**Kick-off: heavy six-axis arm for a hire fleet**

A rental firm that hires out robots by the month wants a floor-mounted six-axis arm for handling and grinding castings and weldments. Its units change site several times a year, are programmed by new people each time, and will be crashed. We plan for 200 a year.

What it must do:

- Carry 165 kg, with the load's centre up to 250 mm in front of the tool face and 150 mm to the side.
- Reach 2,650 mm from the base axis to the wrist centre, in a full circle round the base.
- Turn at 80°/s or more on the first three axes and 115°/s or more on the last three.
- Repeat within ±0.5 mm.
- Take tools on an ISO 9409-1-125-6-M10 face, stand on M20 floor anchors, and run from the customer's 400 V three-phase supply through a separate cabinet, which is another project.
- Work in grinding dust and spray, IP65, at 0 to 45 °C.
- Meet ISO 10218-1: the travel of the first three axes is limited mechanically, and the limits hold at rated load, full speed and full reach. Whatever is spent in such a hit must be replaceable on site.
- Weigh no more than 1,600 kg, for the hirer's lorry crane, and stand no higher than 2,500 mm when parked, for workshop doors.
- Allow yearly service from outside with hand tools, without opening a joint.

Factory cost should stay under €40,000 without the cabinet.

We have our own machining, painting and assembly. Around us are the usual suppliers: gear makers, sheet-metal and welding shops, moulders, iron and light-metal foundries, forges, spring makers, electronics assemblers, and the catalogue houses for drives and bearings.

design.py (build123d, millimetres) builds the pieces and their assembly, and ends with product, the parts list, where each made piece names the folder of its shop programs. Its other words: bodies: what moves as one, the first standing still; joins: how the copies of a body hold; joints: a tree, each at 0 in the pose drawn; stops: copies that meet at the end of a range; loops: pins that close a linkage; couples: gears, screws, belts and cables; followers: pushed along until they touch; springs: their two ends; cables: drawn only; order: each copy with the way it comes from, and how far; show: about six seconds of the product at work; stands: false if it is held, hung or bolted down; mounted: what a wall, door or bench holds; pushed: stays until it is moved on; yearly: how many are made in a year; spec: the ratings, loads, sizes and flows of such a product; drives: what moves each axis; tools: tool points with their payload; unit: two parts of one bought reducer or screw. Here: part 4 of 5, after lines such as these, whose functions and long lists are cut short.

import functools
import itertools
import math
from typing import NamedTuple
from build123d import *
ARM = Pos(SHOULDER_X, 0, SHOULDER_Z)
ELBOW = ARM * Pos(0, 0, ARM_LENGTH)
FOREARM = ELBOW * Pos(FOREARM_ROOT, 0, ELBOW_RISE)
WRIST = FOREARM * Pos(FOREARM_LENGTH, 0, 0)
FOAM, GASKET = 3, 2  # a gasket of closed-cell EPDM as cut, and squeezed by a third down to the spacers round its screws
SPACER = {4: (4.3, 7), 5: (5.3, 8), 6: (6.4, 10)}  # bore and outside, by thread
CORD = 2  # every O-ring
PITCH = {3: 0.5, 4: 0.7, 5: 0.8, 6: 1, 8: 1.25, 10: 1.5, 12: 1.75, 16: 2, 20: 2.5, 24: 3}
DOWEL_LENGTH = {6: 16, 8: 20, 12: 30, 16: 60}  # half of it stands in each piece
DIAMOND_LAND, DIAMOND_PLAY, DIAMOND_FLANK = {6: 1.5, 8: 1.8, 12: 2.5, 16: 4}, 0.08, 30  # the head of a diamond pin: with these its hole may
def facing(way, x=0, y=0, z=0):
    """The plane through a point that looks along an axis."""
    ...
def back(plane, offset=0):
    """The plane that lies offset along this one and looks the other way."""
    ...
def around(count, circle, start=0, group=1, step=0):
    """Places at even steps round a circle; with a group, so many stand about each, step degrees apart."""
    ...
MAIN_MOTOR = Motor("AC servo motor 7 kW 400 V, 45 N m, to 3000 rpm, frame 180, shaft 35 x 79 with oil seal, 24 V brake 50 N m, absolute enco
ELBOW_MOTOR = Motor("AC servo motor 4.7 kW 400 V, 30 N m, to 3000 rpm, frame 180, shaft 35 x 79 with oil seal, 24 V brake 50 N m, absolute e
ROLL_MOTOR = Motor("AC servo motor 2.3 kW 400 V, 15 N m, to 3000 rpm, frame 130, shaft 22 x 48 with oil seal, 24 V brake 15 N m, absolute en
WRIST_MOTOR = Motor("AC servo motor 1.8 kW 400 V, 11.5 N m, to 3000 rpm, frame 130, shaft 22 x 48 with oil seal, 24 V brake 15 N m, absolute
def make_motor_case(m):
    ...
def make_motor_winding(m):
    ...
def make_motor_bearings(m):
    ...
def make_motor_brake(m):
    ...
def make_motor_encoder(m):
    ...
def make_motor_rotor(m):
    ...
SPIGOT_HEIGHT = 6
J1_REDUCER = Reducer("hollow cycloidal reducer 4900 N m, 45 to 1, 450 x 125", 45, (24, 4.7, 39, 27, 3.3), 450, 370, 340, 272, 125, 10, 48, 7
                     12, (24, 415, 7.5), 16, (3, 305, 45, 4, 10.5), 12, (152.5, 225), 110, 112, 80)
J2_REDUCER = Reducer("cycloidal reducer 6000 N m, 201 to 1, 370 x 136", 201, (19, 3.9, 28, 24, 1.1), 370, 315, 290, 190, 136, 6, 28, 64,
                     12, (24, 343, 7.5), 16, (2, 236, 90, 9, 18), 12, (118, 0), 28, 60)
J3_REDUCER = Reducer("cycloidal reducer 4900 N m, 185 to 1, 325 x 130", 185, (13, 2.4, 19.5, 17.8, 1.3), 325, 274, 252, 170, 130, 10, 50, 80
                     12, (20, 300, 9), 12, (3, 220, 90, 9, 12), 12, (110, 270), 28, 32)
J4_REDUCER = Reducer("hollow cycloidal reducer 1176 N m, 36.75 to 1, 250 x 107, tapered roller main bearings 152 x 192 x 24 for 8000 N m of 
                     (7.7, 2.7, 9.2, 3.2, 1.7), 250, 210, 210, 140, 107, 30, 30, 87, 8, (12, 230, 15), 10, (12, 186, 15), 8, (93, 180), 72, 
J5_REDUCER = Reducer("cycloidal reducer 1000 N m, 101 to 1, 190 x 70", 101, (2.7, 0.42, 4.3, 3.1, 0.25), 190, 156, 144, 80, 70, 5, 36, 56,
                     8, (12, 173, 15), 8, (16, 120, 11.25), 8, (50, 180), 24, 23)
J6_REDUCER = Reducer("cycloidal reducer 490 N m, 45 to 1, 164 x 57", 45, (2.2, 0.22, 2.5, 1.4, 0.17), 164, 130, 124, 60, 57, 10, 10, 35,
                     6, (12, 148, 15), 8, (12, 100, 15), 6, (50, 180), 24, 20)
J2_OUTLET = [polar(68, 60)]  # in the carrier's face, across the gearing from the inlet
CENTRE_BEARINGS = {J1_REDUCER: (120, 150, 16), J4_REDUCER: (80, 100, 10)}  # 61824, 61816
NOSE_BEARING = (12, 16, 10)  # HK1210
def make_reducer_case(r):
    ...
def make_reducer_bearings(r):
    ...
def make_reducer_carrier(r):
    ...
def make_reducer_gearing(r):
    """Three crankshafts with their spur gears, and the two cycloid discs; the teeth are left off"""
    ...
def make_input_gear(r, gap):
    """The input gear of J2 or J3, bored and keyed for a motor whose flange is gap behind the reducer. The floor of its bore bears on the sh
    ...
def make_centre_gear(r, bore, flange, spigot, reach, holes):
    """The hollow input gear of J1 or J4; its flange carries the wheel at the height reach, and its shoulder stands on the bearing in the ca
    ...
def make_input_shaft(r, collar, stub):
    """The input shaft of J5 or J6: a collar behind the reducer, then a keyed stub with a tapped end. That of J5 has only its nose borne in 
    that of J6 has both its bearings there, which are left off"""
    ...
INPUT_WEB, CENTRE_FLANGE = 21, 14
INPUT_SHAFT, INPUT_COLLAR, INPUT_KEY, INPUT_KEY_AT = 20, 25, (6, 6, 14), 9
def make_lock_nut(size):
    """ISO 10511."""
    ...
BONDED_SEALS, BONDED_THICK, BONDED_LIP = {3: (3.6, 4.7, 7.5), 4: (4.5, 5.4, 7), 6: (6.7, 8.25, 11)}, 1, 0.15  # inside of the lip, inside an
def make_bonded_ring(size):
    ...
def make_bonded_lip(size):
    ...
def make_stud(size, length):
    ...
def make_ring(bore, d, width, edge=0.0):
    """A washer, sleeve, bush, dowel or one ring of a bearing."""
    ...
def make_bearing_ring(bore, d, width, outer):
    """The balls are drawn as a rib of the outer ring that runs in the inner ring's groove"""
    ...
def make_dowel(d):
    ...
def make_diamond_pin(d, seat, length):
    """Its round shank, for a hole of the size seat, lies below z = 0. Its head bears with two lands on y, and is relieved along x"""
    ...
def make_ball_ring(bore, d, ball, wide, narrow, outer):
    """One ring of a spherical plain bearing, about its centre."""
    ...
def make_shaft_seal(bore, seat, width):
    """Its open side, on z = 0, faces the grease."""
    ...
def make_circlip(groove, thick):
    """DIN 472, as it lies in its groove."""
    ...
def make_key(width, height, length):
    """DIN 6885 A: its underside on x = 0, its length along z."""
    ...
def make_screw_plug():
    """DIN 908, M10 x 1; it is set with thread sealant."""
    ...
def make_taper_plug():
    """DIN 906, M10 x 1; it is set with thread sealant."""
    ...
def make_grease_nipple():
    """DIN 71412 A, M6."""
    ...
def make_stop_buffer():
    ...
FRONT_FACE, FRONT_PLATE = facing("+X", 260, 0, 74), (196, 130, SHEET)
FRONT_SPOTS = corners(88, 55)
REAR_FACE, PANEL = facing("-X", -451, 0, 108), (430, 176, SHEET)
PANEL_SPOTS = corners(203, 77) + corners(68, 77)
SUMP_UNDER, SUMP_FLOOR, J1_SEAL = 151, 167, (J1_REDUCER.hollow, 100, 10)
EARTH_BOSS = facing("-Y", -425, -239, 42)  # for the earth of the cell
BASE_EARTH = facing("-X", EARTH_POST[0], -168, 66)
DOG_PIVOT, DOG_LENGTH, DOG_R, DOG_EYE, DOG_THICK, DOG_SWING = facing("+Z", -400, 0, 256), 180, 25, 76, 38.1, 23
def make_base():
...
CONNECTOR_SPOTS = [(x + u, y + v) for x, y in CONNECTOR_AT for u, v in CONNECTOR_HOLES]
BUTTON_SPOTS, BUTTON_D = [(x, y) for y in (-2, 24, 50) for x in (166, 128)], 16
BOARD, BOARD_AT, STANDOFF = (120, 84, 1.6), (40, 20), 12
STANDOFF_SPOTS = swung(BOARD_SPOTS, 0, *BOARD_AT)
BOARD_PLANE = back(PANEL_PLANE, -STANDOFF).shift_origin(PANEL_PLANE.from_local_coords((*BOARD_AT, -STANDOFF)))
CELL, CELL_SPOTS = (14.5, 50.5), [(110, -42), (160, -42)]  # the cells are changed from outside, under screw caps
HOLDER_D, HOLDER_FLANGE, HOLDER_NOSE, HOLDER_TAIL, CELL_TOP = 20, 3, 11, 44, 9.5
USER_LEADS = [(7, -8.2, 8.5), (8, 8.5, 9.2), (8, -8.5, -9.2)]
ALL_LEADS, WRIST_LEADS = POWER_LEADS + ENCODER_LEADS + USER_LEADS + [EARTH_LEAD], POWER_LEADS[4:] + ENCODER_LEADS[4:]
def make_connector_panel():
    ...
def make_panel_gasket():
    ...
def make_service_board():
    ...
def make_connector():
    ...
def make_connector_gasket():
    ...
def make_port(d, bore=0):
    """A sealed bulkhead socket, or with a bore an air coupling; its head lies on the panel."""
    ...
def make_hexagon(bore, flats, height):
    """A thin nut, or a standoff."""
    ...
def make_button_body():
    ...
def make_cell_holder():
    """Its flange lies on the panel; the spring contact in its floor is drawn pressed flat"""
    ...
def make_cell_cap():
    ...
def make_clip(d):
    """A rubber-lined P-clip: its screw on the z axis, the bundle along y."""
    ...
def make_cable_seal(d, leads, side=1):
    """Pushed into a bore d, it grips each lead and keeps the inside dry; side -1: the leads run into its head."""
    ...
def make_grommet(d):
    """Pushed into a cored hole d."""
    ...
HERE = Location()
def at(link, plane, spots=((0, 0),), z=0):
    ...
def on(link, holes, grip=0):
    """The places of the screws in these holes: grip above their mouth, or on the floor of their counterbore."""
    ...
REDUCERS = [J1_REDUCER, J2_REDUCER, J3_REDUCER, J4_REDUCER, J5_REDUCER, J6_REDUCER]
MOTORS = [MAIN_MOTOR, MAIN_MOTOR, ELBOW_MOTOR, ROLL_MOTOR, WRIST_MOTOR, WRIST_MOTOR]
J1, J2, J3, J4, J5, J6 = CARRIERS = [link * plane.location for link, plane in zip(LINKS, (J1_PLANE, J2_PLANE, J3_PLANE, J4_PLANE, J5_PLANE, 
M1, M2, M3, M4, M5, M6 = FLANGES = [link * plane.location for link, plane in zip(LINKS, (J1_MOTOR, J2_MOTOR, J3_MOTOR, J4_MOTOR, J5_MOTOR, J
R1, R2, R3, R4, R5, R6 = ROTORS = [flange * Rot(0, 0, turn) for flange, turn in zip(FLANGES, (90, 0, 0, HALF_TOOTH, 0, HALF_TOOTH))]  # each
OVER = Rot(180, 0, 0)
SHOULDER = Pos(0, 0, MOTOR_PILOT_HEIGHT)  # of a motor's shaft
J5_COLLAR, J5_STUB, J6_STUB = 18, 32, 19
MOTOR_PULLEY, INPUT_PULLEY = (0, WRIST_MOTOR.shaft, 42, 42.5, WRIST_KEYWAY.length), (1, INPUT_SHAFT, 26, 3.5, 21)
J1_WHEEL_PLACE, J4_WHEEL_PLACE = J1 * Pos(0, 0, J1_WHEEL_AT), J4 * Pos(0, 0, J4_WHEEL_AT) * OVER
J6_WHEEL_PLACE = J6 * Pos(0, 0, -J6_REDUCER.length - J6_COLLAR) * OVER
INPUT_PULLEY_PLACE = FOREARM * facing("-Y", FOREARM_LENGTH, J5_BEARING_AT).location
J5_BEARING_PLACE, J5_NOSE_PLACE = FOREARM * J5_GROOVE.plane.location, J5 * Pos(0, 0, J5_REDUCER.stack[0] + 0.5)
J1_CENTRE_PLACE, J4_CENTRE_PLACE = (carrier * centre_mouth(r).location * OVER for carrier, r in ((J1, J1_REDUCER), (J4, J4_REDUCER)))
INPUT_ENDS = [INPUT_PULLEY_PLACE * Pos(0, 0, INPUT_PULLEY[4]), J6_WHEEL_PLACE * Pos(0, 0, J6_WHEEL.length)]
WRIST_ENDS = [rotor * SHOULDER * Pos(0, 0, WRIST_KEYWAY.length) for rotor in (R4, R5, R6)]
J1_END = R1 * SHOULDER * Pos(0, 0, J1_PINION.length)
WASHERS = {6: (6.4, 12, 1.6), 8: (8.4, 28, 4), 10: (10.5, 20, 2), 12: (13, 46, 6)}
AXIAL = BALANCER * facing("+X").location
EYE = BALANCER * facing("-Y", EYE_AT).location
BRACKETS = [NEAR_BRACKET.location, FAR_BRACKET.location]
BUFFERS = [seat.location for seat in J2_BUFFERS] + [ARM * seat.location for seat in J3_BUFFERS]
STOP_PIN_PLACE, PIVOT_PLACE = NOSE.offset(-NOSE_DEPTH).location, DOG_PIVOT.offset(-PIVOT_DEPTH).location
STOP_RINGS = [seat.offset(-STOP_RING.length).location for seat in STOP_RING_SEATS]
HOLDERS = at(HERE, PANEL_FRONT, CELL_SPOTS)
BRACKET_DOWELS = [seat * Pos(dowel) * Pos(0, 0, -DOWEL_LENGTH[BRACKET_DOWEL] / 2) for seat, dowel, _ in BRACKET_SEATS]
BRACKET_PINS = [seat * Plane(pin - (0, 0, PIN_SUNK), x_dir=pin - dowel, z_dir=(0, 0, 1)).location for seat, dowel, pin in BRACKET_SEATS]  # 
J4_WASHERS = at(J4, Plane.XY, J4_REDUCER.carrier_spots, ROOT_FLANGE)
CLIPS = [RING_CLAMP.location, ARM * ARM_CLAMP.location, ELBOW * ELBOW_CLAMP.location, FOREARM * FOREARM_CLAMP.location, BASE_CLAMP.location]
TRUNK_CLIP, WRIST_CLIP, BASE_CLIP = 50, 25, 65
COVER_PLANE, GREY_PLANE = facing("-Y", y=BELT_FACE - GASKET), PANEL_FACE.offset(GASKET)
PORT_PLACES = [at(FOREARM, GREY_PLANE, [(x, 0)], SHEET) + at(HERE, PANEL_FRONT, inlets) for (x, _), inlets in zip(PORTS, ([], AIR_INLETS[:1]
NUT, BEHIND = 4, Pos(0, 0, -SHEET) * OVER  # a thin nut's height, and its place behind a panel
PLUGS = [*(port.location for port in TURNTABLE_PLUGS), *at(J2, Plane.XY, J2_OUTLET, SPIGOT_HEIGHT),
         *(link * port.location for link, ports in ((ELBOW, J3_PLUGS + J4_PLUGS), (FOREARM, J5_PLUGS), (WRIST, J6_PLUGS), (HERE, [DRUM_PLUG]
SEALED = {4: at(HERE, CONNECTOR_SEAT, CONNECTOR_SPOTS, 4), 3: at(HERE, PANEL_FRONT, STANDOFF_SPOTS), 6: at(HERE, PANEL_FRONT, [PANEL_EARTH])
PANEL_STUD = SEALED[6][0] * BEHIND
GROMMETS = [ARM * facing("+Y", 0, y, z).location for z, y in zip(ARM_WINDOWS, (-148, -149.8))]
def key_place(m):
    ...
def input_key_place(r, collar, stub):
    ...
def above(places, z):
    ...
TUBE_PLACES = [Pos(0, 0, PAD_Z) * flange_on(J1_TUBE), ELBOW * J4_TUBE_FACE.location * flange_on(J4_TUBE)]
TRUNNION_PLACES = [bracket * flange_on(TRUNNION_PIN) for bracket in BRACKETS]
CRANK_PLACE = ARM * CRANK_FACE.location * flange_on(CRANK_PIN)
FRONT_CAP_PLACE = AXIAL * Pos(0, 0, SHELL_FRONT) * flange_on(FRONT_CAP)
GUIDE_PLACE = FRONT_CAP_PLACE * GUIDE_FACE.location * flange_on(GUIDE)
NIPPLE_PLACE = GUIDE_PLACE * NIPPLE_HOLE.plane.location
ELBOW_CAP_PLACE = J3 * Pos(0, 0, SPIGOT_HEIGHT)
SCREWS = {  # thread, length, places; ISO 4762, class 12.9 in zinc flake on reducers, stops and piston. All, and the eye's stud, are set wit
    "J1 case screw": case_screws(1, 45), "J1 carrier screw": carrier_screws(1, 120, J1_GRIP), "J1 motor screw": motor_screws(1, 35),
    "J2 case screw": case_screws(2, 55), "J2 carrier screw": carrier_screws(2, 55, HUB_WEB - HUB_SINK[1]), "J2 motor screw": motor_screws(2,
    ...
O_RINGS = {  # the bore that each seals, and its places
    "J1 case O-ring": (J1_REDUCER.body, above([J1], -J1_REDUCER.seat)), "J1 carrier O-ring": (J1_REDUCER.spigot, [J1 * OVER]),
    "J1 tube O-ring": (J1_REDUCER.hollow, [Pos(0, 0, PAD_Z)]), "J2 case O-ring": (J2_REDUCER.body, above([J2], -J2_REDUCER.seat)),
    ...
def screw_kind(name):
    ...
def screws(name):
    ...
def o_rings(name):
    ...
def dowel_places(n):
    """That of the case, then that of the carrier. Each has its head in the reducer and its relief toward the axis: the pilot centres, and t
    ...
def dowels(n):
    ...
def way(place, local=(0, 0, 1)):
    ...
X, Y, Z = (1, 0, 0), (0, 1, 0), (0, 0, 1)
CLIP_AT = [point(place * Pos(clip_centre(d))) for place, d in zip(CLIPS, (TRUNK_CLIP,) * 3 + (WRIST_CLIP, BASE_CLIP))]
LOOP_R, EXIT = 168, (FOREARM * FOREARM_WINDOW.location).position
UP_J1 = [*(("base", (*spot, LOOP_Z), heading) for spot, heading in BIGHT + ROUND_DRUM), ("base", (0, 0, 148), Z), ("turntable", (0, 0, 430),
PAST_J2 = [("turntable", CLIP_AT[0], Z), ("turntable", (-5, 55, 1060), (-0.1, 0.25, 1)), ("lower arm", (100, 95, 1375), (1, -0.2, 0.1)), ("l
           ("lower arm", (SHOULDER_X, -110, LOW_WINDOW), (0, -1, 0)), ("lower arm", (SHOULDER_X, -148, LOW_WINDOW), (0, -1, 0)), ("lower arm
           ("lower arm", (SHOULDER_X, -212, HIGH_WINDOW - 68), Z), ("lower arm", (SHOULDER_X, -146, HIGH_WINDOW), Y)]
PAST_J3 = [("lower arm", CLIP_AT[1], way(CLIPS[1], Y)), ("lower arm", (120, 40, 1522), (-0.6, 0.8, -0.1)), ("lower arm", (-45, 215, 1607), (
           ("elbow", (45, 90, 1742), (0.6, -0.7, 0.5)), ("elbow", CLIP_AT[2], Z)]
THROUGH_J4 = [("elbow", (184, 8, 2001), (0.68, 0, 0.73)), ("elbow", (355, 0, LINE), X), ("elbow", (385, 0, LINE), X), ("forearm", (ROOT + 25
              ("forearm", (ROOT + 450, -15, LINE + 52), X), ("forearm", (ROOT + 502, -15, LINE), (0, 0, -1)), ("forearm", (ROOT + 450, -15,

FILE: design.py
OUT_OF_FOREARM = [("forearm", (EXIT.X + 60, -5, EXIT.Z - 15), (-1, 0.1, 0.3)), ("forearm", (EXIT.X, EXIT.Y - 18, EXIT.Z), Y), ("forearm", (EXIT.X, EXIT.Y + 5, EXIT.Z), Y),
                  ("forearm", (EXIT.X + 55, 130, EXIT.Z - 3), X), ("forearm", CLIP_AT[3], X)]
TRUNK = UP_J1 + PAST_J2 + PAST_J3 + THROUGH_J4 + OUT_OF_FOREARM
AT_DECK, ON_ARM, AT_ELBOW, IN_FOREARM, AT_WRIST = itertools.accumulate(map(len, (UP_J1, PAST_J2, PAST_J3, THROUGH_J4, OUT_OF_FOREARM)))  # where leads branch off


def along_trunk(slot, count):
    """The points of the lead that keeps this place in the bundle."""
    points, aside, last = [], Vector(0, *slot), Vector(X)
    for body, centre, heading in TRUNK[:count]:
        heading = Vector(heading).normalized()
        aside, last = aside - (last + heading) * (aside.dot(heading) / (1 + last.dot(heading))), heading  # the bundle bends without twisting
        points.append((body, Vector(centre) + aside, heading))
    return points


def across_trunk(place, count):
    """That place, turned to the leads as they pass the last of so many points."""
    _, spot, heading = along_trunk((1, 0), count)[-1]
    return Plane(place.position, x_dir=spot - Vector(TRUNK[count - 1][1]), z_dir=heading).location


if __name__ == "__main__":
    assembly = Compound(children=[
        HERE * make_base(),  # Base-1
        FRONT_FACE.location * make_front_gasket(),  # Front gasket-1
        FRONT_FACE.offset(GASKET).location * make_front_plate(),  # Front plate-1
        REAR_FACE.location * make_panel_gasket(),  # Panel gasket-1
        PANEL_PLANE.location * make_connector_panel(),  # Connector panel-1
        *[place * make_ring(*SPACER[5], GASKET) for place in at(HERE, FRONT_FACE, FRONT_SPOTS) + at(FOREARM, COVER_PLANE, COVER_SPOTS, -GASKET)],  # M5 spacer
        *[place * make_ring(*SPACER[6], GASKET) for place in at(HERE, REAR_FACE, PANEL_SPOTS)],  # M6 spacer
        *[place * make_ring(*SPACER[4], GASKET) for place in at(FOREARM, PANEL_FACE, GREY_SPOTS)],  # M4 spacer
        at(HERE, CONNECTOR_SEAT, CONNECTOR_AT)[0] * Rot(0, 0, 180) * make_connector(),  # Power connector-1
        at(HERE, CONNECTOR_SEAT, CONNECTOR_AT)[1] * make_connector(),  # Signal connector-1
        *[place * make_connector_gasket() for place in at(HERE, PANEL_FRONT, CONNECTOR_AT)],  # Connector gasket
        *[place * BEHIND * make_lock_nut(4) for place in at(HERE, PANEL_FRONT, CONNECTOR_SPOTS)],  # Connector nut
        *[place * make_bonded_ring(3) for place in SEALED[3]],  # M3 seal ring
        *[place * make_bonded_lip(3) for place in SEALED[3]],  # M3 seal lip
        *[place * make_bonded_ring(4) for place in SEALED[4]],  # M4 seal ring
        *[place * make_bonded_lip(4) for place in SEALED[4]],  # M4 seal lip
        *[place * make_bonded_ring(6) for place in SEALED[6]],  # M6 seal ring
        *[place * make_bonded_lip(6) for place in SEALED[6]],  # M6 seal lip
        *[place * make_ring(*WASHERS[6]) for place in (BASE_EARTH.location, PANEL_STUD)],  # Lug washer
        PANEL_STUD * Pos(0, 0, WASHERS[6][2]) * make_lock_nut(6),  # Panel earth nut-1
        *[place * make_button_body() for place in at(HERE, PANEL_FRONT, BUTTON_SPOTS)],  # Brake button body
        *[place * make_ring(0, 12, 2.8) for place in at(HERE, PANEL_FRONT, BUTTON_SPOTS, -0.5)],  # Brake button
        *[place * BEHIND * make_hexagon(BUTTON_D, 18, 3) for place in at(HERE, PANEL_FRONT, BUTTON_SPOTS)],  # Brake button nut
        *[place * BEHIND * make_hexagon(3, 5.5, STANDOFF) for place in at(HERE, PANEL_FRONT, STANDOFF_SPOTS)],  # Standoff
        BOARD_PLANE.location * make_service_board(),  # Service board-1
        *[place * make_cell_holder() for place in HOLDERS],  # Cell holder
        *[place * BEHIND * make_hexagon(HOLDER_D, 24, NUT) for place in HOLDERS],  # Cell holder nut
        *[place * make_cell_cap() for place in HOLDERS],  # Cell holder cap
        *[place * make_ring(0, *CELL, 0.5) for place in above(HOLDERS, CELL_TOP - CELL[1])],  # Backup cell
        EARTH_BOSS.location * make_ring(*WASHERS[10]),  # Earth washer-1
        HERE * make_turntable(),  # Turntable-1
        J1_WHEEL_PLACE * make_j1_wheel(),  # J1 wheel-1
        R1 * SHOULDER * make_j1_pinion(),  # J1 pinion-1
        J1_END * make_ring(*WASHERS[12]),  # J1 pinion washer-1
        J1_WHEEL_PLACE * Pos(0, 0, J1_WHEEL.length - J1_BEARING[2]) * make_bearing_ring(*J1_BEARING, False),  # J1 wheel bearing inner-1
        J1_WHEEL_PLACE * Pos(0, 0, J1_WHEEL.length - J1_BEARING[2]) * make_bearing_ring(*J1_BEARING, True),  # J1 wheel bearing outer-1
        J1_CENTRE_PLACE * make_bearing_ring(*CENTRE_BEARINGS[J1_REDUCER], False),  # J1 centre bearing inner-1
        J1_CENTRE_PLACE * make_bearing_ring(*CENTRE_BEARINGS[J1_REDUCER], True),  # J1 centre bearing outer-1
        TUBE_PLACES[0] * make_j1_tube(),  # J1 tube-1
        across_trunk(TUBE_PLACES[0] * Pos(0, 0, J1_TUBE.length), AT_DECK) * make_cable_seal(J1_TUBE.bore[0][0], ALL_LEADS),  # Cable seal-1
        Pos(0, 0, SUMP_FLOOR) * OVER * make_shaft_seal(*J1_SEAL),  # J1 tube seal-1
        BRACKETS[0] * make_near_bracket(),  # Near bracket-1
        BRACKETS[1] * make_far_bracket(),  # Far bracket-1
        *[place * make_dowel(BRACKET_DOWEL) for place in BRACKET_DOWELS],  # Dowel
        *[place * make_diamond_pin(BRACKET_DOWEL, *PIN_SHANK) for place in BRACKET_PINS],  # Bracket diamond pin
        *[place * trunnion_pin for trunnion_pin in [make_trunnion_pin()] for place in TRUNNION_PLACES],  # Trunnion pin
        *[place * make_ring(*THRUST_WASHER) for place in above(BRACKETS, -BOSS_THICK - THRUST_WASHER[2])],  # Thrust washer
        STOP_PIN_PLACE * make_stop_pin(),  # Stop pin-1
        PIVOT_PLACE * make_dog_pivot(),  # Dog pivot-1
        *[place * stop_ring for stop_ring in [make_stop_ring()] for place in STOP_RINGS],  # Stop ring
        DOG_PIVOT.location * make_stop_dog(),  # Stop dog-1
        *[place * make_stop_buffer() for place in BUFFERS],  # Stop buffer
        BALANCER * make_balancer_shell(),  # Balancer shell-1
        *[BALANCER * side.offset(-TRUNNION_BEARING[2]).location * make_ring(*TRUNNION_BEARING, 0.5) for side in SHELL_SIDES],  # Trunnion bearing
        AXIAL * Pos(0, 0, SHELL_REAR) * OVER * make_shell_plug(),  # Shell plug-1
        *[place * make_taper_plug() for place in on(BALANCER, SHELL_VENTS, -3)],  # Vent plug
        FRONT_CAP_PLACE * make_balancer_cap(),  # Balancer cap-1
        GUIDE_PLACE * make_rod_guide(),  # Rod guide-1
        GUIDE_PLACE * Pos(0, 0, GUIDE.bore[0][1] + WIPER[2]) * OVER * make_shaft_seal(*WIPER),  # Rod wiper-1
        NIPPLE_PLACE * make_grease_nipple(),  # Grease nipple-1
        AXIAL * Pos(0, 0, SPRING_FROM) * make_outer_spring(),  # Outer spring-1
        AXIAL * Pos(0, 0, SPRING_FROM) * make_inner_spring(),  # Inner spring-1
        AXIAL * Pos(0, 0, PISTON_AT) * make_piston(),  # Piston-1
        AXIAL * Pos(0, 0, ROD_FROM) * make_rod(),  # Rod-1
        AXIAL * Pos(0, 0, EYE_AT - EYE_TAIL + 25) * OVER * Pos(0, 0, 60) * make_stud(20, 60),  # Eye stud-1
        EYE * make_rod_eye(),  # Rod eye-1
        EYE * make_ball_ring(*EYE_BEARING, False),  # Eye bearing inner-1
        EYE * make_ball_ring(*EYE_BEARING, True),  # Eye bearing outer-1
        ARM * make_lower_arm(),  # Lower arm-1
        CRANK_PLACE * make_crank_pin(),  # Crank pin-1
        ELBOW_CAP_PLACE * make_elbow_cap(),  # Elbow cap-1
        *[place * make_grommet(ARM_WINDOW_D) for place in GROMMETS],  # Arm grommet
        ELBOW * make_elbow_housing(),  # Elbow housing-1
        J4_WHEEL_PLACE * make_j4_wheel(),  # J4 wheel-1
        J4_WHEEL_PLACE * Pos(0, 0, J4_WHEEL.length - J4_BEARING[2]) * make_bearing_ring(*J4_BEARING, False),  # J4 wheel bearing inner-1
        J4_WHEEL_PLACE * Pos(0, 0, J4_WHEEL.length - J4_BEARING[2]) * make_bearing_ring(*J4_BEARING, True),  # J4 wheel bearing outer-1
        J4_CENTRE_PLACE * make_bearing_ring(*CENTRE_BEARINGS[J4_REDUCER], False),  # J4 centre bearing inner-1
        J4_CENTRE_PLACE * make_bearing_ring(*CENTRE_BEARINGS[J4_REDUCER], True),  # J4 centre bearing outer-1
        *[rotor * SHOULDER * pinion for pinion in [make_wrist_pinion()] for rotor in (R4, R6)],  # Wrist pinion
        TUBE_PLACES[1] * make_j4_tube(),  # J4 tube-1

        across_trunk(TUBE_PLACES[1] * Pos(0, 0, J4_TUBE.length), AT_ELBOW + 3) * OVER * make_cable_seal(J4_TUBE.bore[0][0], WRIST_LEADS + USER_LEADS, -1),  # J4 cable seal-1
        J4 * Pos(0, 0, SPIGOT_HEIGHT - J4_SEAL[2]) * make_shaft_seal(*J4_SEAL),  # J4 tube seal-1
        FOREARM * make_forearm(),  # Forearm-1
        *[place * make_ring(*WASHERS[10]) for place in J4_WASHERS],  # J4 carrier washer
        across_trunk(FOREARM * FOREARM_WINDOW.location, IN_FOREARM + 2) * make_cable_seal(FOREARM_WINDOW_D, WRIST_LEADS),  # Forearm grommet-1
        FOREARM * PANEL_FACE.location * make_grey_panel_gasket(),  # Grey panel gasket-1
        FOREARM * GREY_PLANE.location * make_grey_panel(),  # Grey panel-1
        *[place * make_port(PORTS[0][1]) for place in PORT_PLACES[0]],  # User socket
        *[place * BEHIND * make_hexagon(PORTS[0][1], 36, NUT) for place in PORT_PLACES[0]],  # User socket nut
        *[place * make_port(PORTS[1][1], 6) for place in PORT_PLACES[1]],  # Small air port
        *[place * BEHIND * make_hexagon(PORTS[1][1], 19, NUT) for place in PORT_PLACES[1]],  # Small air port nut
        *[place * make_port(PORTS[2][1], 6) for place in PORT_PLACES[2]],  # Large air port
        *[place * BEHIND * make_hexagon(PORTS[2][1], 24, NUT) for place in PORT_PLACES[2]],  # Large air port nut
        FOREARM * COVER_PLANE.offset(-GASKET).location * make_cover_gasket(),  # Cover gasket-1
        FOREARM * COVER_PLANE.location * make_belt_cover(),  # Belt cover-1
        M5 * Pos(0, 0, CHEEK_IN - BELT_FLOOR) * make_nut_plate(),  # Nut plate-1
        R5 * SHOULDER * make_pulley(*MOTOR_PULLEY),  # Motor pulley-1
        INPUT_PULLEY_PLACE * make_pulley(*INPUT_PULLEY),  # Input pulley-1
        M5 * Pos(0, 0, CHEEK_IN - BELT_Y) * make_belt(),  # Belt-1
        J5_BEARING_PLACE * make_bearing_ring(*J5_BEARING, False),  # J5 bearing inner-1
        J5_BEARING_PLACE * make_bearing_ring(*J5_BEARING, True),  # J5 bearing outer-1
        J5_BEARING_PLACE * Pos(0, 0, J5_GROOVE.z) * make_circlip(*J5_CIRCLIP),  # J5 circlip-1
        J5_NOSE_PLACE * make_ring(*NOSE_BEARING, 0.3),  # J5 nose bearing-1
        FOREARM * back(J5_FLOOR, J5_SEAL[2] - J5_SEAL_SEAT.depth).location * make_shaft_seal(*J5_SEAL),  # J5 shaft seal-1
        WRIST * make_wrist_housing(),  # Wrist housing-1
        J6_WHEEL_PLACE * make_j6_wheel(),  # J6 wheel-1
        J6 * make_tool_flange(),  # Tool flange-1
        J1 * make_reducer_case(J1_REDUCER),  # J1 reducer case-1
        J1 * make_reducer_bearings(J1_REDUCER),  # J1 reducer bearings-1
        J1 * make_reducer_carrier(J1_REDUCER),  # J1 reducer carrier-1
        J1 * make_reducer_gearing(J1_REDUCER),  # J1 reducer gearing-1
        J1 * make_centre_gear(J1_REDUCER, J1_WHEEL.bore[1][0], 140, J1_WHEEL.bore[0][0], J1_WHEEL_AT, J1_WHEEL_SCREWS),  # J1 reducer input-1
        J2 * make_reducer_case(J2_REDUCER),  # J2 reducer case-1
        J2 * make_reducer_bearings(J2_REDUCER),  # J2 reducer bearings-1
        J2 * make_reducer_carrier(J2_REDUCER),  # J2 reducer carrier-1
        J2 * make_reducer_gearing(J2_REDUCER),  # J2 reducer gearing-1
        J2 * make_input_gear(J2_REDUCER, J2_GAP),  # J2 reducer input-1
        J3 * make_reducer_case(J3_REDUCER),  # J3 reducer case-1
        J3 * make_reducer_bearings(J3_REDUCER),  # J3 reducer bearings-1
        J3 * make_reducer_carrier(J3_REDUCER),  # J3 reducer carrier-1
        J3 * make_reducer_gearing(J3_REDUCER),  # J3 reducer gearing-1
        J3 * make_input_gear(J3_REDUCER, J3_GAP),  # J3 reducer input-1
        J4 * make_reducer_case(J4_REDUCER),  # J4 reducer case-1
        J4 * make_reducer_bearings(J4_REDUCER),  # J4 reducer bearings-1
        J4 * make_reducer_carrier(J4_REDUCER),  # J4 reducer carrier-1
        J4 * make_reducer_gearing(J4_REDUCER),  # J4 reducer gearing-1
        J4 * make_centre_gear(J4_REDUCER, J4_WHEEL.bore[1][0], 104, J4_WHEEL.bore[0][0], J4_WHEEL_AT, J4_WHEEL_SCREWS),  # J4 reducer input-1
        J5 * make_reducer_case(J5_REDUCER),  # J5 reducer case-1
        J5 * make_reducer_bearings(J5_REDUCER),  # J5 reducer bearings-1
        J5 * make_reducer_carrier(J5_REDUCER),  # J5 reducer carrier-1
        J5 * make_reducer_gearing(J5_REDUCER),  # J5 reducer gearing-1
        J5 * make_input_shaft(J5_REDUCER, J5_COLLAR, J5_STUB),  # J5 reducer input-1
        J6 * make_reducer_case(J6_REDUCER),  # J6 reducer case-1
        J6 * make_reducer_bearings(J6_REDUCER),  # J6 reducer bearings-1
        J6 * make_reducer_carrier(J6_REDUCER),  # J6 reducer carrier-1
        J6 * make_reducer_gearing(J6_REDUCER),  # J6 reducer gearing-1
        J6 * make_input_shaft(J6_REDUCER, J6_COLLAR, J6_STUB),  # J6 reducer input-1
        *[place * make_motor_case(MAIN_MOTOR) for place in (M1, M2)],  # Main motor case
        *[place * make_motor_winding(MAIN_MOTOR) for place in (M1, M2)],  # Main motor winding
        *[place * make_motor_bearings(MAIN_MOTOR) for place in (M1, M2)],  # Main motor bearings
        *[place * make_motor_brake(MAIN_MOTOR) for place in (M1, M2)],  # Main motor brake
        *[place * make_motor_encoder(MAIN_MOTOR) for place in (M1, M2)],  # Main motor encoder
        *[place * make_motor_rotor(MAIN_MOTOR) for place in (R1, R2)],  # Main motor rotor
        M3 * make_motor_case(ELBOW_MOTOR),  # Elbow motor case-1
        M3 * make_motor_winding(ELBOW_MOTOR),  # Elbow motor winding-1
        M3 * make_motor_bearings(ELBOW_MOTOR),  # Elbow motor bearings-1
        M3 * make_motor_brake(ELBOW_MOTOR),  # Elbow motor brake-1
        M3 * make_motor_encoder(ELBOW_MOTOR),  # Elbow motor encoder-1
        R3 * make_motor_rotor(ELBOW_MOTOR),  # Elbow motor rotor-1
        M4 * make_motor_case(ROLL_MOTOR),  # Roll motor case-1
        M4 * make_motor_winding(ROLL_MOTOR),  # Roll motor winding-1
        M4 * make_motor_bearings(ROLL_MOTOR),  # Roll motor bearings-1
        M4 * make_motor_brake(ROLL_MOTOR),  # Roll motor brake-1
        M4 * make_motor_encoder(ROLL_MOTOR),  # Roll motor encoder-1
        R4 * make_motor_rotor(ROLL_MOTOR),  # Roll motor rotor-1
        *[place * make_motor_case(WRIST_MOTOR) for place in (M5, M6)],  # Wrist motor case
        *[place * make_motor_winding(WRIST_MOTOR) for place in (M5, M6)],  # Wrist motor winding
        *[place * make_motor_bearings(WRIST_MOTOR) for place in (M5, M6)],  # Wrist motor bearings
        *[place * make_motor_brake(WRIST_MOTOR) for place in (M5, M6)],  # Wrist motor brake
        *[place * make_motor_encoder(WRIST_MOTOR) for place in (M5, M6)],  # Wrist motor encoder
        *[place * make_motor_rotor(WRIST_MOTOR) for place in (R5, R6)],  # Wrist motor rotor
        *[rotor * key_place(MAIN_MOTOR) * make_key(*MAIN_MOTOR.key) for rotor in (R1, R2, R3)],  # Large key
        *[rotor * key_place(WRIST_MOTOR) * make_key(*WRIST_MOTOR.key) for rotor in (R4, R5, R6)],  # Small key
        J5 * input_key_place(J5_REDUCER, J5_COLLAR, J5_STUB) * make_key(*INPUT_KEY),  # Input key-1
        J6 * input_key_place(J6_REDUCER, J6_COLLAR, J6_STUB) * make_key(*INPUT_KEY),  # Input key-2
        *[place * make_ring(*WASHERS[8]) for place in WRIST_ENDS + INPUT_ENDS],  # Shaft end washer
        *[place * make_screw_plug() for place in PLUGS],  # Screw plug
        *[place * make_clip(TRUNK_CLIP) for place in CLIPS[:3]],  # Harness clip
        CLIPS[3] * make_clip(WRIST_CLIP),  # Wrist clip-1
        CLIPS[4] * make_clip(BASE_CLIP),  # Base clip-1
        *dowels(1),  # J1 dowel
        *dowels(2),  # J2 dowel
        *dowels(3),  # J3 dowel
        *dowels(4),  # J4 dowel
        *dowels(5),  # J5 dowel
        *dowels(6),  # J6 dowel
        *o_rings("J1 case O-ring"),  # J1 case O-ring
        *o_rings("J1 carrier O-ring"),  # J1 carrier O-ring
        *o_rings("J1 tube O-ring"),  # J1 tube O-ring
        *o_rings("J2 case O-ring"),  # J2 case O-ring
        *o_rings("J3 case O-ring"),  # J3 case O-ring
        *o_rings("J4 case O-ring"),  # J4 case O-ring
        *o_rings("J4 carrier O-ring"),  # J4 carrier O-ring
        *o_rings("J4 tube O-ring"),  # J4 tube O-ring
        *o_rings("J5 case O-ring"),  # J5 case O-ring
        *o_rings("J6 case O-ring"),  # J6 case O-ring
        *o_rings("Large motor O-ring"),  # Large motor O-ring
        *o_rings("Small motor O-ring"),  # Small motor O-ring
        *screws("J1 case screw"),  # J1 case screw
        *screws("J1 carrier screw"),  # J1 carrier screw
        *screws("J1 motor screw"),  # J1 motor screw
        *screws("J2 case screw"),  # J2 case screw
        *screws("J2 carrier screw"),  # J2 carrier screw
        *screws("J2 motor screw"),  # J2 motor screw
        *screws("J3 case screw"),  # J3 case screw
        *screws("J3 carrier screw"),  # J3 carrier screw
        *screws("J3 motor screw"),  # J3 motor screw
        *screws("J4 case screw"),  # J4 case screw
        *screws("J4 carrier screw"),  # J4 carrier screw
        *screws("J4 motor screw"),  # J4 motor screw
        *screws("J5 case screw"),  # J5 case screw
        *screws("J5 carrier screw"),  # J5 carrier screw
        *screws("J5 motor screw"),  # J5 motor screw
        *screws("J6 case screw"),  # J6 case screw
        *screws("J6 carrier screw"),  # J6 carrier screw
        *screws("J6 motor screw"),  # J6 motor screw
        *screws("J1 wheel screw"),  # J1 wheel screw
        *screws("J4 wheel screw"),  # J4 wheel screw
        *screws("J1 tube screw"),  # J1 tube screw
        *screws("J4 tube screw"),  # J4 tube screw
        *screws("J1 pinion screw"),  # J1 pinion screw
        *screws("Input gear screw"),  # Input gear screw
        *screws("Shaft end screw"),  # Shaft end screw
        *screws("Near bracket screw"),  # Near bracket screw
        *screws("Far bracket screw"),  # Far bracket screw
        *screws("Near trunnion screw"),  # Near trunnion screw
        *screws("Far trunnion screw"),  # Far trunnion screw
        *screws("Crank cap screw"),  # Crank cap screw
        *screws("Balancer cap screw"),  # Balancer cap screw
        *screws("Guide screw"),  # Guide screw
        *screws("Piston screw"),  # Piston screw
        *screws("Stop screw"),  # Stop screw
        *screws("Pivot screw"),  # Pivot screw
        *screws("Stop ring screw"),  # Stop ring screw
        *screws("Buffer screw"),  # Buffer screw
        *screws("Skirt screw"),  # Skirt screw
        *screws("Elbow cap screw"),  # Elbow cap screw
        *screws("Belt cover screw"),  # Belt cover screw
        *screws("Panel screw"),  # Panel screw
        *screws("Connector screw"),  # Connector screw
        *screws("Standoff screw"),  # Standoff screw
        *screws("Board screw"),  # Board screw
        *screws("Earth screw"),  # Earth screw
        *screws("Base earth screw"),  # Base earth screw
        *screws("Panel earth screw"),  # Panel earth screw
        *screws("Clip screw"),  # Clip screw
        *screws("Front plate screw"),  # Front plate screw
        *screws("Grey panel screw"),  # Grey panel screw
    ])

# ================================================================ The product
ORANGE, BLACK = "#f47a35 paint", "#262626 paint"
IRON, PLAIN, GEAR_STEEL, ALLOY = "ductile iron", "steel DC01", "case-hardening steel 16MnCr5", "alloy steel 42CrMo4"
MOTOR_NAMES = ["Main", "Main", "Elbow", "Roll", "Wrist", "Wrist"]
MOTOR_PARTS = {"case": (0.33, "#1c1c1e paint"), "winding": (0.33, "copper"), "bearings": (0.02, "steel"), "brake": (0.09, "blackened steel"), "encoder": (0.01, "green plastic"), "rotor": (0.22, "steel")}
REDUCER_PARTS = ["case", "bearings", "carrier", "gearing", "input"]
BLACKENED = ("Near bracket screw", "Far bracket screw", "Belt cover screw", "J4 carrier screw", "Guide screw")


def made(name, material, finish, **more):
    return {name: {"folder": name.lower().replace(" ", "_"), "material": material, "finish": finish, **more}}


def bought(name, title, material=None, finish=None, grams=None, **more):
    return {name: {"bought": title, **{key: value for key, value in (("material", material), ("finish", finish), ("grams", grams)) if value}, **more}}


def threads(d, z0, z1, spots=((0, 0),), male=False, pitch=None):
    return [{"male": male, "d": d, "pitch": pitch or PITCH[d], "from": [x, y, z0], "to": [x, y, z1]} for x, y in spots]


def motor_entries(name, m):
    tapped = {"rotor": {"threads": threads(m.screw, m.shaft_length, m.shaft_length - 2.3 * m.screw)}}
    return [bought(f"{name} motor {part}", m.title, "steel", finish, round(1000 * m.kg * share), **tapped.get(part, {})) for part, (share, finish) in MOTOR_PARTS.items()]


def reducer_entries(n, r):
    ends = {5: -r.length - J5_COLLAR - J5_STUB, 6: -r.length - J6_COLLAR - J6_STUB}
    tapped = {"carrier": threads(r.carrier_screw, 0, -r.thread, r.carrier_spots) + (threads(8, SPIGOT_HEIGHT, SPIGOT_HEIGHT - 16, CAP_SPOT) if n == 3 else [])
              + (threads(10, SPIGOT_HEIGHT, SPIGOT_HEIGHT - 12, J2_OUTLET, pitch=1) if n == 2 else []),
              "input": threads(J1_WHEEL_SCREWS[0], J1_WHEEL_AT, J1_WHEEL_AT - CENTRE_FLANGE, around(*J1_WHEEL_SCREWS[1:])) if n == 1 else
              threads(J4_WHEEL_SCREWS[0], J4_WHEEL_AT, J4_WHEEL_AT + CENTRE_FLANGE, around(*J4_WHEEL_SCREWS[1:])) if n == 4 else threads(8, ends[n], ends[n] + 19) if n in ends else []}
    return [bought(f"J{n} reducer {part}", r.title, "steel", "#4a4e50 paint" if part == "case" and n > 1 else "bright steel", round(1000 * kg),
                   **({"threads": tapped[part]} if tapped.get(part) else {})) for part, kg in zip(REDUCER_PARTS, r.kg)]


def port_entries(name, title, d):
    return [bought(name, title, "brass", "black plastic", round(1.4 * d), threads=threads(d, 0, -18, male=True, pitch=1.5)),
            bought(f"{name} nut", title, "brass", "nickel", d // 4, threads=threads(d, 0, NUT, pitch=1.5))]


def bearing_entries(name, title, grams):
    return [bought(f"{name} {ring}", title, "bearing steel", "steel", round(grams * share)) for ring, share in (("inner", 0.4), ("outer", 0.6))]


SPRINGS = {"Outer spring": OUTER_SPRING, "Inner spring": INNER_SPRING}
BUTTON = "sealed push button 16 mm, momentary, 24 V 3 A"
CELL_HOLDER = "sealed panel-mount holder for one AA cell, M20, with screw cap and solder tags, IP67"
PIECES = [
    made("Base", IRON, BLACK), made("Turntable", IRON, ORANGE), made("Near bracket", IRON, ORANGE), made("Far bracket", IRON, ORANGE), made("Balancer shell", IRON, BLACK),
    made("Lower arm", IRON, ORANGE), made("Elbow housing", IRON, ORANGE), made("Forearm", "aluminium A356", ORANGE), made("Wrist housing", IRON, ORANGE),
    made("Front plate", PLAIN, "#d9dbe8 paint"), made("Connector panel", PLAIN, BLACK), made("Grey panel", "aluminium 5052-H32", "#a9aba8 paint"),
    made("Belt cover", "aluminium 6061-T6", BLACK), made("Elbow cap", "aluminium 6061-T6", ORANGE), made("Nut plate", "mild steel S235", "zinc steel"),
    *(made(name, "foam", "black rubber") for name in ("Front gasket", "Panel gasket", "Grey panel gasket", "Cover gasket")),
    *(made(name, GEAR_STEEL, "steel") for name in ("J1 wheel", "J1 pinion", "J4 wheel", "J6 wheel", "Wrist pinion")),
    made("J1 tube", "steel C45", "blackened steel"), made("J4 tube", "steel C45", "blackened steel"), made("Tool flange", ALLOY, "bright steel"),
    made("Trunnion pin", GEAR_STEEL, "bright steel"), made("Crank pin", GEAR_STEEL, "blackened steel"), made("Stop pin", ALLOY, "blackened steel"),
    made("Dog pivot", "steel C45", "zinc steel"), made("Stop dog", "structural steel S355", "zinc steel"), made("Stop ring", "structural steel S355", "zinc steel"),
    made("Stop buffer", "structural steel S355", ORANGE),
    made("Balancer cap", "steel C45", "blackened steel"), made("Rod guide", "phosphor bronze", "bronze"), made("Piston", "steel C45", "blackened steel"),
    made("Rod", "hardened shaft steel", "chrome"), made("Rod eye", ALLOY, "blackened steel"),
    *(made(name, "spring steel", "blackened steel") for name in SPRINGS), made("Service board", "FR4", "green plastic"),
    *(entry for n, r in enumerate(REDUCERS, 1) for entry in reducer_entries(n, r)),
    *(entry for name, m in dict(zip(MOTOR_NAMES, MOTORS)).items() for entry in motor_entries(name, m)),
    *bearing_entries("J1 wheel bearing", "deep groove ball bearing 61820, 100 x 125 x 13", 310), *bearing_entries("J4 wheel bearing", "deep groove ball bearing 61812, 60 x 78 x 10", 105),
    *bearing_entries("J1 centre bearing", "deep groove ball bearing 61824, 120 x 150 x 16", 560), *bearing_entries("J4 centre bearing", "deep groove ball bearing 61816, 80 x 100 x 10", 150),
    *bearing_entries("J5 bearing", "sealed deep groove ball bearing 6004-2RS, 20 x 42 x 12", 69),
    bought("J5 circlip", "bore circlip DIN 472 42 x 1.75, groove 44.5 x 1.85", "spring steel", "blackened steel", 5.4),
    bought("J5 nose bearing", J5_REDUCER.title, "bearing steel", "steel", 4.6),  # it comes in the reducer
    bought("Trunnion bearing", "sealed drawn cup needle bearing HK5024-2RS, 50 x 58 x 24", "bearing steel", "steel", 76),
    *bearing_entries("Eye bearing", "sealed spherical plain bearing GE 40, PTFE fabric, maintenance-free, 40 x 62 x 28, 277 kN", 310),
    bought("Thrust washer", "self-lubricating polymer thrust washer 50 x 78 x 2", "PA6-GF30", "grey plastic", 8),
    *(bought(name, "rotary shaft seal {} x {} x {}, type A, fkm".format(*size), "rubber", "black rubber", grams)
      for name, size, grams in (("J1 tube seal", J1_SEAL, 40), ("J4 tube seal", J4_SEAL, 14), ("J5 shaft seal", J5_SEAL, 14))),
    bought("Rod wiper", "metal-cased polyurethane rod wiper {} x {} x {}".format(*WIPER), "rubber", "black rubber", 12),
    bought("Grease nipple", "grease nipple M6, DIN 71412 A, straight", "zinc steel", "zinc steel", 3.1, threads=threads(6, 0, -5.5, male=True)),
    bought("Vent plug", "taper screw plug DIN906 M10x1, steel, hexagon socket 5", "mild steel S235", "blackened steel", 3.9, threads=threads(10, 0, -8, male=True, pitch=1)),
    bought("Belt", "timing belt round-tooth 8 mm, 20 wide, endless, 760 long, 95 teeth", "rubber", "black rubber", 85, flexible=True),
    bought("Motor pulley", "timing pulley HTD 8M, 24 teeth, flanged, 20 mm belt, bore 22 with keyway, hub relieved to 26.5 x 2", "steel", "blackened steel", 560),
    bought("Input pulley", "timing pulley HTD 8M, 32 teeth, no flanges, 20 mm belt, bore 20 with keyway", "steel", "blackened steel", 740),
    *(bought(name, "feather key DIN 6885 A {} x {} x {}".format(*size), "steel C45", "bright steel", round(math.prod(size) * 0.0075))
      for name, size in (("Large key", MAIN_MOTOR.key), ("Small key", WRIST_MOTOR.key), ("Input key", INPUT_KEY))),
    bought("J1 pinion washer", "hardened shaft end disc 13 x 46 x 6", "steel C45", "blackened steel", 72),
    bought("Shaft end washer", "hardened shaft end disc 8.4 x 28 x 4", "steel C45", "blackened steel", 18),
    bought("J4 carrier washer", "hardened washer 300 HV, {} x {} x {}".format(*WASHERS[10]), "steel C45", "blackened steel", 3.6), bought("Earth washer", "ISO7089 M10"),
    bought("Dowel", f"ISO2338 {BRACKET_DOWEL}x{DOWEL_LENGTH[BRACKET_DOWEL]}"),
    bought("Bracket diamond pin", "diamond locating pin, hardened and ground, press-fit shank {} x {}, small head {:g}".format(*PIN_SHANK, BRACKET_DOWEL - DIAMOND_PLAY), "bearing steel", "steel", 80),
    *(bought(f"J{n} dowel", f"diamond locating pin {r.dowel} x {DOWEL_LENGTH[r.dowel]}, hardened and ground, press-fit shank, head {r.dowel - DIAMOND_PLAY:g}", "bearing steel", "steel",
             round(0.005 * r.dowel ** 2 * DOWEL_LENGTH[r.dowel], 1)) for n, r in enumerate(REDUCERS, 1)),
    bought("Eye stud", "stud M20 x 60, class 10.9, rolled thread", ALLOY, "blackened steel", 125, threads=threads(20, 0, -60, male=True)),
    bought("Shell plug", "rubber push-in cover plug for a 90 mm hole", "rubber", "black rubber", 29),
    bought("Cable seal", "split rubber sealing insert for 16 leads, for a 70 mm tube", "rubber", "black rubber", 66),
    bought("J4 cable seal", "split rubber sealing insert for 7 leads, for a 41 mm tube", "rubber", "black rubber", 24),
    bought("Screw plug", "screw plug DIN908 M10x1, steel, hexagon socket 5", "mild steel S235", "zinc steel", 7, threads=threads(10, 0, -8, male=True, pitch=1)),
    *(bought(f"M{size} spacer", f"steel spacer ring {bore} x {d} x {GASKET}", "mild steel S235", "zinc steel", round(0.1 * size, 1)) for size, (bore, d) in SPACER.items()),
    *(bought(f"M{size} seal {part}", f"bonded seal M{size}, {bore} x {d} x {BONDED_THICK}, nitrile, 400 bar", material, finish, grams)
      for size, (bore, web, d) in BONDED_SEALS.items()
      for part, material, finish, grams in (("ring", "zinc steel", "zinc steel", round(0.006 * (d * d - web * web), 2)), ("lip", "rubber", "black rubber", round(0.003 * size, 3)))),
    bought("Connector gasket", "flange gasket for a 24 B bulkhead housing, NBR 1.5 mm", "rubber", "black rubber", 3.5),
    bought("Connector nut", "ISO10511 M4"), bought("Panel earth nut", "ISO7040 M6"), bought("Lug washer", "ISO7089 M6"),
    bought("Power connector", "heavy-duty bulkhead connector 24 B with latch, IP65: 18 pins 40 A 690 V, earth, 12 pins 10 A", "aluminium", "grey paint", 520),
    bought("Signal connector", "heavy-duty bulkhead connector 24 B with latch, IP65: 64 pins 10 A 250 V, shielded", "aluminium", "grey paint", 430),
    bought("Brake button body", BUTTON, "stainless steel 304", "stainless steel", 14, threads=threads(BUTTON_D, 0, -15, male=True, pitch=1)),
    bought("Brake button", BUTTON, "stainless steel 304", "stainless steel", 2),
    bought("Brake button nut", BUTTON, "brass", "nickel", 2, threads=threads(BUTTON_D, 0, 3, pitch=1)),
    bought("Standoff", "brass spacer M3 x 12, tapped through", "brass", "brass", 2, threads=threads(3, 0, STANDOFF)),
    bought("Cell holder", CELL_HOLDER, "PA6-GF30", "black plastic", 11, threads=threads(HOLDER_D, 0, -16, male=True, pitch=1.5) + threads(HOLDER_D, HOLDER_FLANGE, HOLDER_NOSE, male=True, pitch=1.5)),
    bought("Cell holder nut", CELL_HOLDER, "brass", "nickel", 5, threads=threads(HOLDER_D, 0, NUT, pitch=1.5)),
    bought("Cell holder cap", CELL_HOLDER, "PA6-GF30", "black plastic", 5, threads=threads(HOLDER_D, HOLDER_FLANGE, HOLDER_NOSE + 1, pitch=1.5)),
    bought("Backup cell", "primary lithium cell ER14505, 3.6 V, 2.6 Ah", "steel", "purple plastic", 18),
    *port_entries("User socket", "bulkhead socket M32, 12 pins, 24 V 2 A, IP67", PORTS[0][1]),
    *port_entries("Small air port", "bulkhead air coupling M16, 8 mm tube, 10 bar", PORTS[1][1]), *port_entries("Large air port", "bulkhead air coupling M20, 8 mm tube, 10 bar", PORTS[2][1]),
    bought("Harness clip", f"cushioned loop clamp {TRUNK_CLIP} mm, M6", "zinc steel", "zinc steel", 30),
    bought("Wrist clip", f"cushioned loop clamp {WRIST_CLIP} mm, M6", "zinc steel", "zinc steel", 18),
    bought("Base clip", f"cushioned loop clamp {BASE_CLIP} mm, M6", "zinc steel", "zinc steel", 38),
    bought("Arm grommet", f"rubber push-in grommet for a {ARM_WINDOW_D} mm hole", "rubber", "black rubber", 22),
    bought("Forearm grommet", f"split rubber sealing grommet for 4 leads, for a {FOREARM_WINDOW_D} mm hole", "rubber", "black rubber", 32),
    *(bought(name, f"ORING {d}x{CORD}") for name, (d, _) in O_RINGS.items()),
    *(bought(name, f"{screw_kind(name)} M{size}x{length}", finish="blackened steel" if name in BLACKENED else "zinc steel") for name, (size, length, _) in SCREWS.items())]


def copies(*names):
    """Every copy of these screws or O-rings, the one copy of any other piece, or the copy that is named."""
    counts = {name: len(entry[-1]) for name, entry in (SCREWS | O_RINGS).items()}
    return [copy for name in names for copy in ([name] if name.split("-")[-1].isdigit() else numbered(name, counts.get(name, 1)))]


def numbered(name, count, first=1):
    return [f"{name}-{k}" for k in range(first, first + count)]


def motor(n, *parts):
    return [f"{MOTOR_NAMES[n - 1]} motor {part}-{MOTOR_NAMES[:n].count(MOTOR_NAMES[n - 1])}" for part in parts or MOTOR_PARTS]


def reducer(n, *parts):
    return [f"J{n} reducer {part}-1" for part in parts or REDUCER_PARTS]


def stator(n):
    return motor(n, *list(MOTOR_PARTS)[:-1]) + copies(f"J{n} motor screw")


def ring_side(n):
    return reducer(n, "case", "bearings") + copies(f"J{n} case screw", f"J{n} case O-ring", f"J{n} dowel-1")


def carrier_side(n):
    return reducer(n, "carrier", "gearing") + copies(f"J{n} carrier screw", f"J{n} dowel-2")


def shaft_end(k):
    return [f"Shaft end washer-{k}", f"Shaft end screw-{k}"]


def plugs(n):
    return numbered("Screw plug", 2, 2 * n - 1)


def buffer(k):
    return [f"Stop buffer-{k}", *numbered("Buffer screw", 2, 2 * k - 1)]


def buffers(*numbers):
    return [copy for k in numbers for copy in buffer(k)]


def rings(name):
    return [f"{name} inner-1", f"{name} outer-1"]


BODIES = {
    "base": ["Base-1"],
    "turntable": carrier_side(1) + stator(1) + stator(2) + ring_side(2) + buffers(1, 2, 3, 4) + numbered("Screw plug", 3) + numbered("Large motor O-ring", 2) + numbered("Dowel", 2)
    + numbered("Bracket diamond pin", 2) + numbered("Trunnion pin", 2) + numbered("Thrust washer", 2)
    + copies("Turntable", "J1 carrier O-ring", "J1 wheel bearing outer", "J1 centre bearing outer", "J1 tube", "Cable seal", "J1 tube O-ring", "J1 tube screw", "Stop pin", "Stop screw",
             "Near bracket", "Far bracket", "Near bracket screw", "Far bracket screw", "Near trunnion screw", "Far trunnion screw", "Harness clip-1", "Clip screw-1"),
    "dog": ["Stop dog-1"],
    "J1 input": reducer(1, "input") + copies("J1 wheel", "J1 wheel screw", "J1 wheel bearing inner", "J1 centre bearing inner"),
    "J1 rotor": motor(1, "rotor") + copies("Large key-1", "J1 pinion", "J1 pinion washer", "J1 pinion screw"),
    "J2 rotor": motor(2, "rotor") + reducer(2, "input") + ["Large key-2", "Input gear screw-1"],
    "balancer": numbered("Trunnion bearing", 2) + numbered("Vent plug", 6)
    + copies("Balancer shell", "Shell plug", "Balancer cap", "Balancer cap screw", "Rod guide", "Rod wiper", "Grease nipple", "Guide screw", *SPRINGS),
    "rod": copies("Rod", "Piston", "Piston screw", "Eye stud", "Rod eye", "Eye bearing outer"),
    "lower arm": carrier_side(2) + carrier_side(3) + buffers(5, 6) + numbered("Arm grommet", 2)
    + copies("Lower arm", "Screw plug-4", "Crank pin", "Eye bearing inner", "Crank cap screw", "Elbow cap", "Elbow cap screw", "Harness clip-2", "Clip screw-2"),
    "elbow": ring_side(3) + ring_side(4) + stator(3) + stator(4) + plugs(3) + plugs(4)
    + copies("Elbow housing", "Large motor O-ring-3", "Small motor O-ring-1", "J4 wheel bearing outer", "J4 tube", "J4 cable seal", "J4 tube O-ring", "J4 tube screw", "Harness clip-3", "Clip screw-3"),
    "J3 rotor": motor(3, "rotor") + reducer(3, "input") + ["Large key-3", "Input gear screw-2"],
    "J4 input": reducer(4, "input") + copies("J4 wheel", "J4 wheel screw", "J4 wheel bearing inner", "J4 centre bearing inner"),
    "J4 rotor": motor(4, "rotor") + shaft_end(1) + ["Small key-1", "Wrist pinion-1"],
    "forearm": carrier_side(4) + ring_side(5) + stator(5) + plugs(5) + numbered("M4 spacer", 6) + numbered("M5 spacer", 8, 5) + numbered("J4 carrier washer", len(J4_WASHERS))
    + copies("Forearm", "J4 carrier O-ring", "J4 tube seal", "J4 centre bearing outer", "J5 bearing outer", "J5 circlip", "J5 shaft seal", "Forearm grommet",
             "Grey panel gasket", "Grey panel", "Grey panel screw", "User socket", "User socket nut", "Small air port", "Small air port nut",
             "Large air port", "Large air port nut", "Cover gasket", "Belt cover", "Belt cover screw", "Nut plate", "Belt", "Wrist clip", "Clip screw-4"),
    "J5 input": reducer(5, "input") + shaft_end(4) + ["J5 bearing inner-1", "Input key-1", "Input pulley-1"],
    "J5 rotor": motor(5, "rotor") + shaft_end(2) + ["Small key-2", "Motor pulley-1"],
    "wrist": carrier_side(5) + ring_side(6) + stator(6) + plugs(6) + ["Wrist housing-1", "J5 nose bearing-1", "Small motor O-ring-2", "Skirt screw-1"],
    "J6 input": reducer(6, "input") + shaft_end(5) + ["Input key-2", "J6 wheel-1"],
    "J6 rotor": motor(6, "rotor") + shaft_end(3) + ["Small key-3", "Wrist pinion-2"],
    "flange": carrier_side(6) + ["Tool flange-1"],
    **{f"button {n}": [f"Brake button-{n}"] for n in range(1, 7)}}
CHAIN = ["base", "turntable", "lower arm", "elbow", "forearm", "wrist", "flange"]
# The diamond pins that are pressed into each link: the axis, and 1 for its reducer's case or 2 for its carrier
PINS = {"Base": [(1, 1)], "Turntable": [(1, 2), (2, 1)], "Lower arm": [(2, 2), (3, 2)], "Elbow housing": [(3, 1), (4, 1)], "Forearm": [(4, 2), (5, 1)],
        "Wrist housing": [(5, 2), (6, 1)], "Tool flange": [(6, 2)]}
DRIVE_ON = ["turntable", "turntable", "elbow", "elbow", "forearm", "wrist"]
AXES = [(0, 0, 1), (0, 1, 0), (0, 1, 0), (1, 0, 0), (0, 1, 0), (1, 0, 0)]

# With the load's centre 250 off the flange, weight and payload ask up to 9800 N m of J2, of which the balancer leaves 5500 at most.
# They tilt the J4 reducer with 3100 N m at rest, 5700 on a ramp of 0.5 s to full speed, 7700 in a stop on the brakes and 10200 at the peak torque of J3.
RATINGS = [(4900, 12250, 100), (6000, 15000, 89.5), (4400, 12250, 95), (950, 2450, 130), (950, 2500, 130), (490, 1200, 200)]  # N m rated and peak, degrees a second
SPUR_STAGES = {1: (J1_WHEEL_TEETH, J1_PINION_TEETH, "J1 pinion-1"), 4: (J4_WHEEL_TEETH, PINION_TEETH, "Wrist pinion-1"), 6: (J6_WHEEL_TEETH, PINION_TEETH, "Wrist pinion-2")}
INPUTS = ["J1 input", "J2 rotor", "J3 rotor", "J4 input", "J5 input", "J6 input"]


def put(names, place=HERE, travel=60, local=(0, 0, 1)):
    """They come along the axis of that place."""
    return {"put": copies(*names) if isinstance(names, list) else copies(names), "from": way(place, local), "travel": travel}


def screw_in(name, *only):
    _, length, places = SCREWS[name]
    return put([f"{name}-{k}" for k in only] or name, places[only[0] - 1 if only else 0], length + 2)


def sideways(name, place, lift, aside):
    """Where something stands in line with it, it comes from the side and then goes in along its axis."""
    return {"put": [name], "path": [way(place, (0, 0, lift)), way(place, (*aside, 0))]}


def group(name, steps, place, travel, local=(0, 0, 1)):
    return [{"group": name, "steps": steps}, {"put": [f"@{name}"], "from": way(place, local), "travel": travel}]


def keyed_motor(n, key, *on_shaft):
    """The motor, its key, and what goes on its shaft."""
    return [{"put": motor(n)}, put(key, ROTORS[n - 1], 12, (1, 0, 0)), *(put(name, ROTORS[n - 1], 90) for name in on_shaft)]


def close_ports(n):
    """Once the joint is greased."""
    return [put(f"Screw plug-{k}", PLUGS[k - 1], 12) for k in (2 * n - 1, 2 * n)]


def fit_motor(n, o_ring, steps, travel):
    flange = FLANGES[n - 1] * OVER
    return [put(o_ring, flange), *group(f"J{n} motor", steps, flange, travel), put(f"J{n} motor screw", flange, MOTORS[n - 1].length + 30), *close_ports(n)]


def fit_buffers(*numbers):
    return [step for k in numbers for step in (put(buffer(k)[0], BUFFERS[k - 1], 10), screw_in("Buffer screw", 2 * k - 1, 2 * k))]


def fit_centre_gear(n, place):
    """Its bearing is pressed onto it, and both go into the carrier."""
    return group(f"J{n} centre gear", [{"put": reducer(n, "input")}, put(rings(f"J{n} centre bearing"), place)], place * OVER, 70)


def seat_case(n):
    """What goes on the seat before the reducer does."""
    return put(f"J{n} case O-ring", CARRIERS[n - 1])


def pinned(link):
    """A link takes its pins while it lies alone on the press, so that no bearing takes the force. A slotted punch holds each pin by its flanks, and clocks it."""
    return [{"put": [f"{link}-1"]}, *(put(f"J{n} dowel-{k}", dowel_places(n)[k - 1], 20) for n, k in PINS[link])]


def fit_port(name, k, place):
    return [put(f"{name}-{k}", place, 25), put(f"{name} nut-{k}", place * OVER, 20)]


def fit_seals(size):
    return put([f"M{size} seal {part}-{k}" for k in range(1, len(SEALED[size]) + 1) for part in ("ring", "lip")], OUT)


def fit_clip(name, k):
    return [put(name, CLIPS[k - 1], 20), screw_in("Clip screw", k)]


OUT, NEAR, FAR = PANEL_PLANE.location, facing("-Y").location, facing("+Y").location
# The harness is drawn in before its clips and the split seals are closed and the panels go on; the order leaves it out
ORDER = [
    *pinned("Base"), {"put": ["Base clip-1"], "path": [[-20, 0, 0], [0, 0, 30], [-260, 0, 0]]}, screw_in("Clip screw", 5),
    put("Lug washer-1", BASE_EARTH.location), screw_in("Base earth screw"), put(numbered("Stop ring", 2)), screw_in("Stop ring screw", 1), screw_in("Stop ring screw", 2),
    put("J1 tube seal", travel=80), seat_case(1), put(reducer(1, *REDUCER_PARTS[:-1])), screw_in("J1 case screw"),
    put("Stop dog"), put("Dog pivot", travel=80), screw_in("Pivot screw"), *fit_centre_gear(1, J1_CENTRE_PLACE), put("J1 wheel"), screw_in("J1 wheel screw"),
    put(rings("J1 wheel bearing")), put("J1 carrier O-ring", travel=90),
    *group("turntable", [*pinned("Turntable"), put("Stop pin", STOP_PIN_PLACE), screw_in("Stop screw"), *fit_buffers(1, 2, 3, 4)], HERE, 100), screw_in("J1 carrier screw"),
    put("J1 tube O-ring"), put("J1 tube", travel=270), screw_in("J1 tube screw"), put("Cable seal"),
    *fit_motor(1, "Large motor O-ring-1", keyed_motor(1, "Large key-1", "J1 pinion", "J1 pinion washer", "J1 pinion screw"), 110),
    seat_case(2), put(reducer(2, *REDUCER_PARTS[:-1]), J2, 140), screw_in("J2 case screw"),
    *group("lower arm", pinned("Lower arm"), J2, 45), screw_in("J2 carrier screw"), *fit_buffers(5, 6),
    *fit_motor(2, "Large motor O-ring-2", keyed_motor(2, "Large key-2", "J2 reducer input", "Input gear screw-1"), 150),
    *group("elbow", [*pinned("Elbow housing"), seat_case(3), put(reducer(3, *REDUCER_PARTS[:-1]), J3, 140), screw_in("J3 case screw")], FAR, 60),
    screw_in("J3 carrier screw"), put("Elbow cap", J3, 80), screw_in("Elbow cap screw"),
    *fit_motor(3, "Large motor O-ring-3", keyed_motor(3, "Large key-3", "J3 reducer input", "Input gear screw-2"), 230),
    seat_case(4),
    *group("J4 reducer", [{"put": reducer(4, *REDUCER_PARTS[:-1])}, *fit_centre_gear(4, J4_CENTRE_PLACE), put("J4 wheel", J4_WHEEL_PLACE), screw_in("J4 wheel screw"),
                          put(rings("J4 wheel bearing"), J4_WHEEL_PLACE), put("J4 tube seal", J4)], J4, 90),
    screw_in("J4 case screw"), put("J4 tube O-ring", TUBE_PLACES[1]), put("J4 tube", TUBE_PLACES[1], 200), screw_in("J4 tube screw"), put("J4 cable seal", TUBE_PLACES[1]),
    *fit_motor(4, "Small motor O-ring-1", keyed_motor(4, "Small key-1", "Wrist pinion-1", *shaft_end(1)), 70),
    put("J4 carrier O-ring", J4), *group("forearm", pinned("Forearm"), J4, 60),
    *(sideways(f"J4 carrier {name}-{k}", J4, lift, spot) for name, lift in (("washer", 1), ("screw", 37)) for k, spot in enumerate(J4_REDUCER.carrier_spots, 1)),
    put(rings("J5 bearing"), FAR), put("J5 circlip", FAR), put("J5 shaft seal", FAR), seat_case(5), put([*reducer(5), "J5 nose bearing"], J5, 80), screw_in("J5 case screw"),
    put("Input key-1", J5, 10, (1, 0, 0)), *(put(name, NEAR) for name in ("Input pulley", *shaft_end(4))),
    *group("wrist", pinned("Wrist housing"), J5, 60), screw_in("J5 carrier screw"), screw_in("Skirt screw"), seat_case(6),
    *group("J6 reducer", [{"put": reducer(6)}, put("Input key-2", J6, 10, (1, 0, 0)), *(put(name, J6_WHEEL_PLACE) for name in ("J6 wheel", *shaft_end(5)))], J6, 70),
    screw_in("J6 case screw"), *group("flange", pinned("Tool flange"), J6, 60), screw_in("J6 carrier screw"),
    *fit_motor(6, "Small motor O-ring-2", keyed_motor(6, "Small key-3", "Wrist pinion-2", *shaft_end(3)), 62),  # before the J5 motor, which would stand in line with its screws
    put("Nut plate", NEAR), *group("J5 motor", keyed_motor(5, "Small key-2"), FAR, 60), screw_in("J5 motor screw"), *(put(name, NEAR, 80) for name in ("Motor pulley", *shaft_end(2))),
    {"put": ["Belt-1"], "in_place": "wound"},  # with the motor slid forward it is hooked over the flanged pulley and pushed onto the other, then tensioned
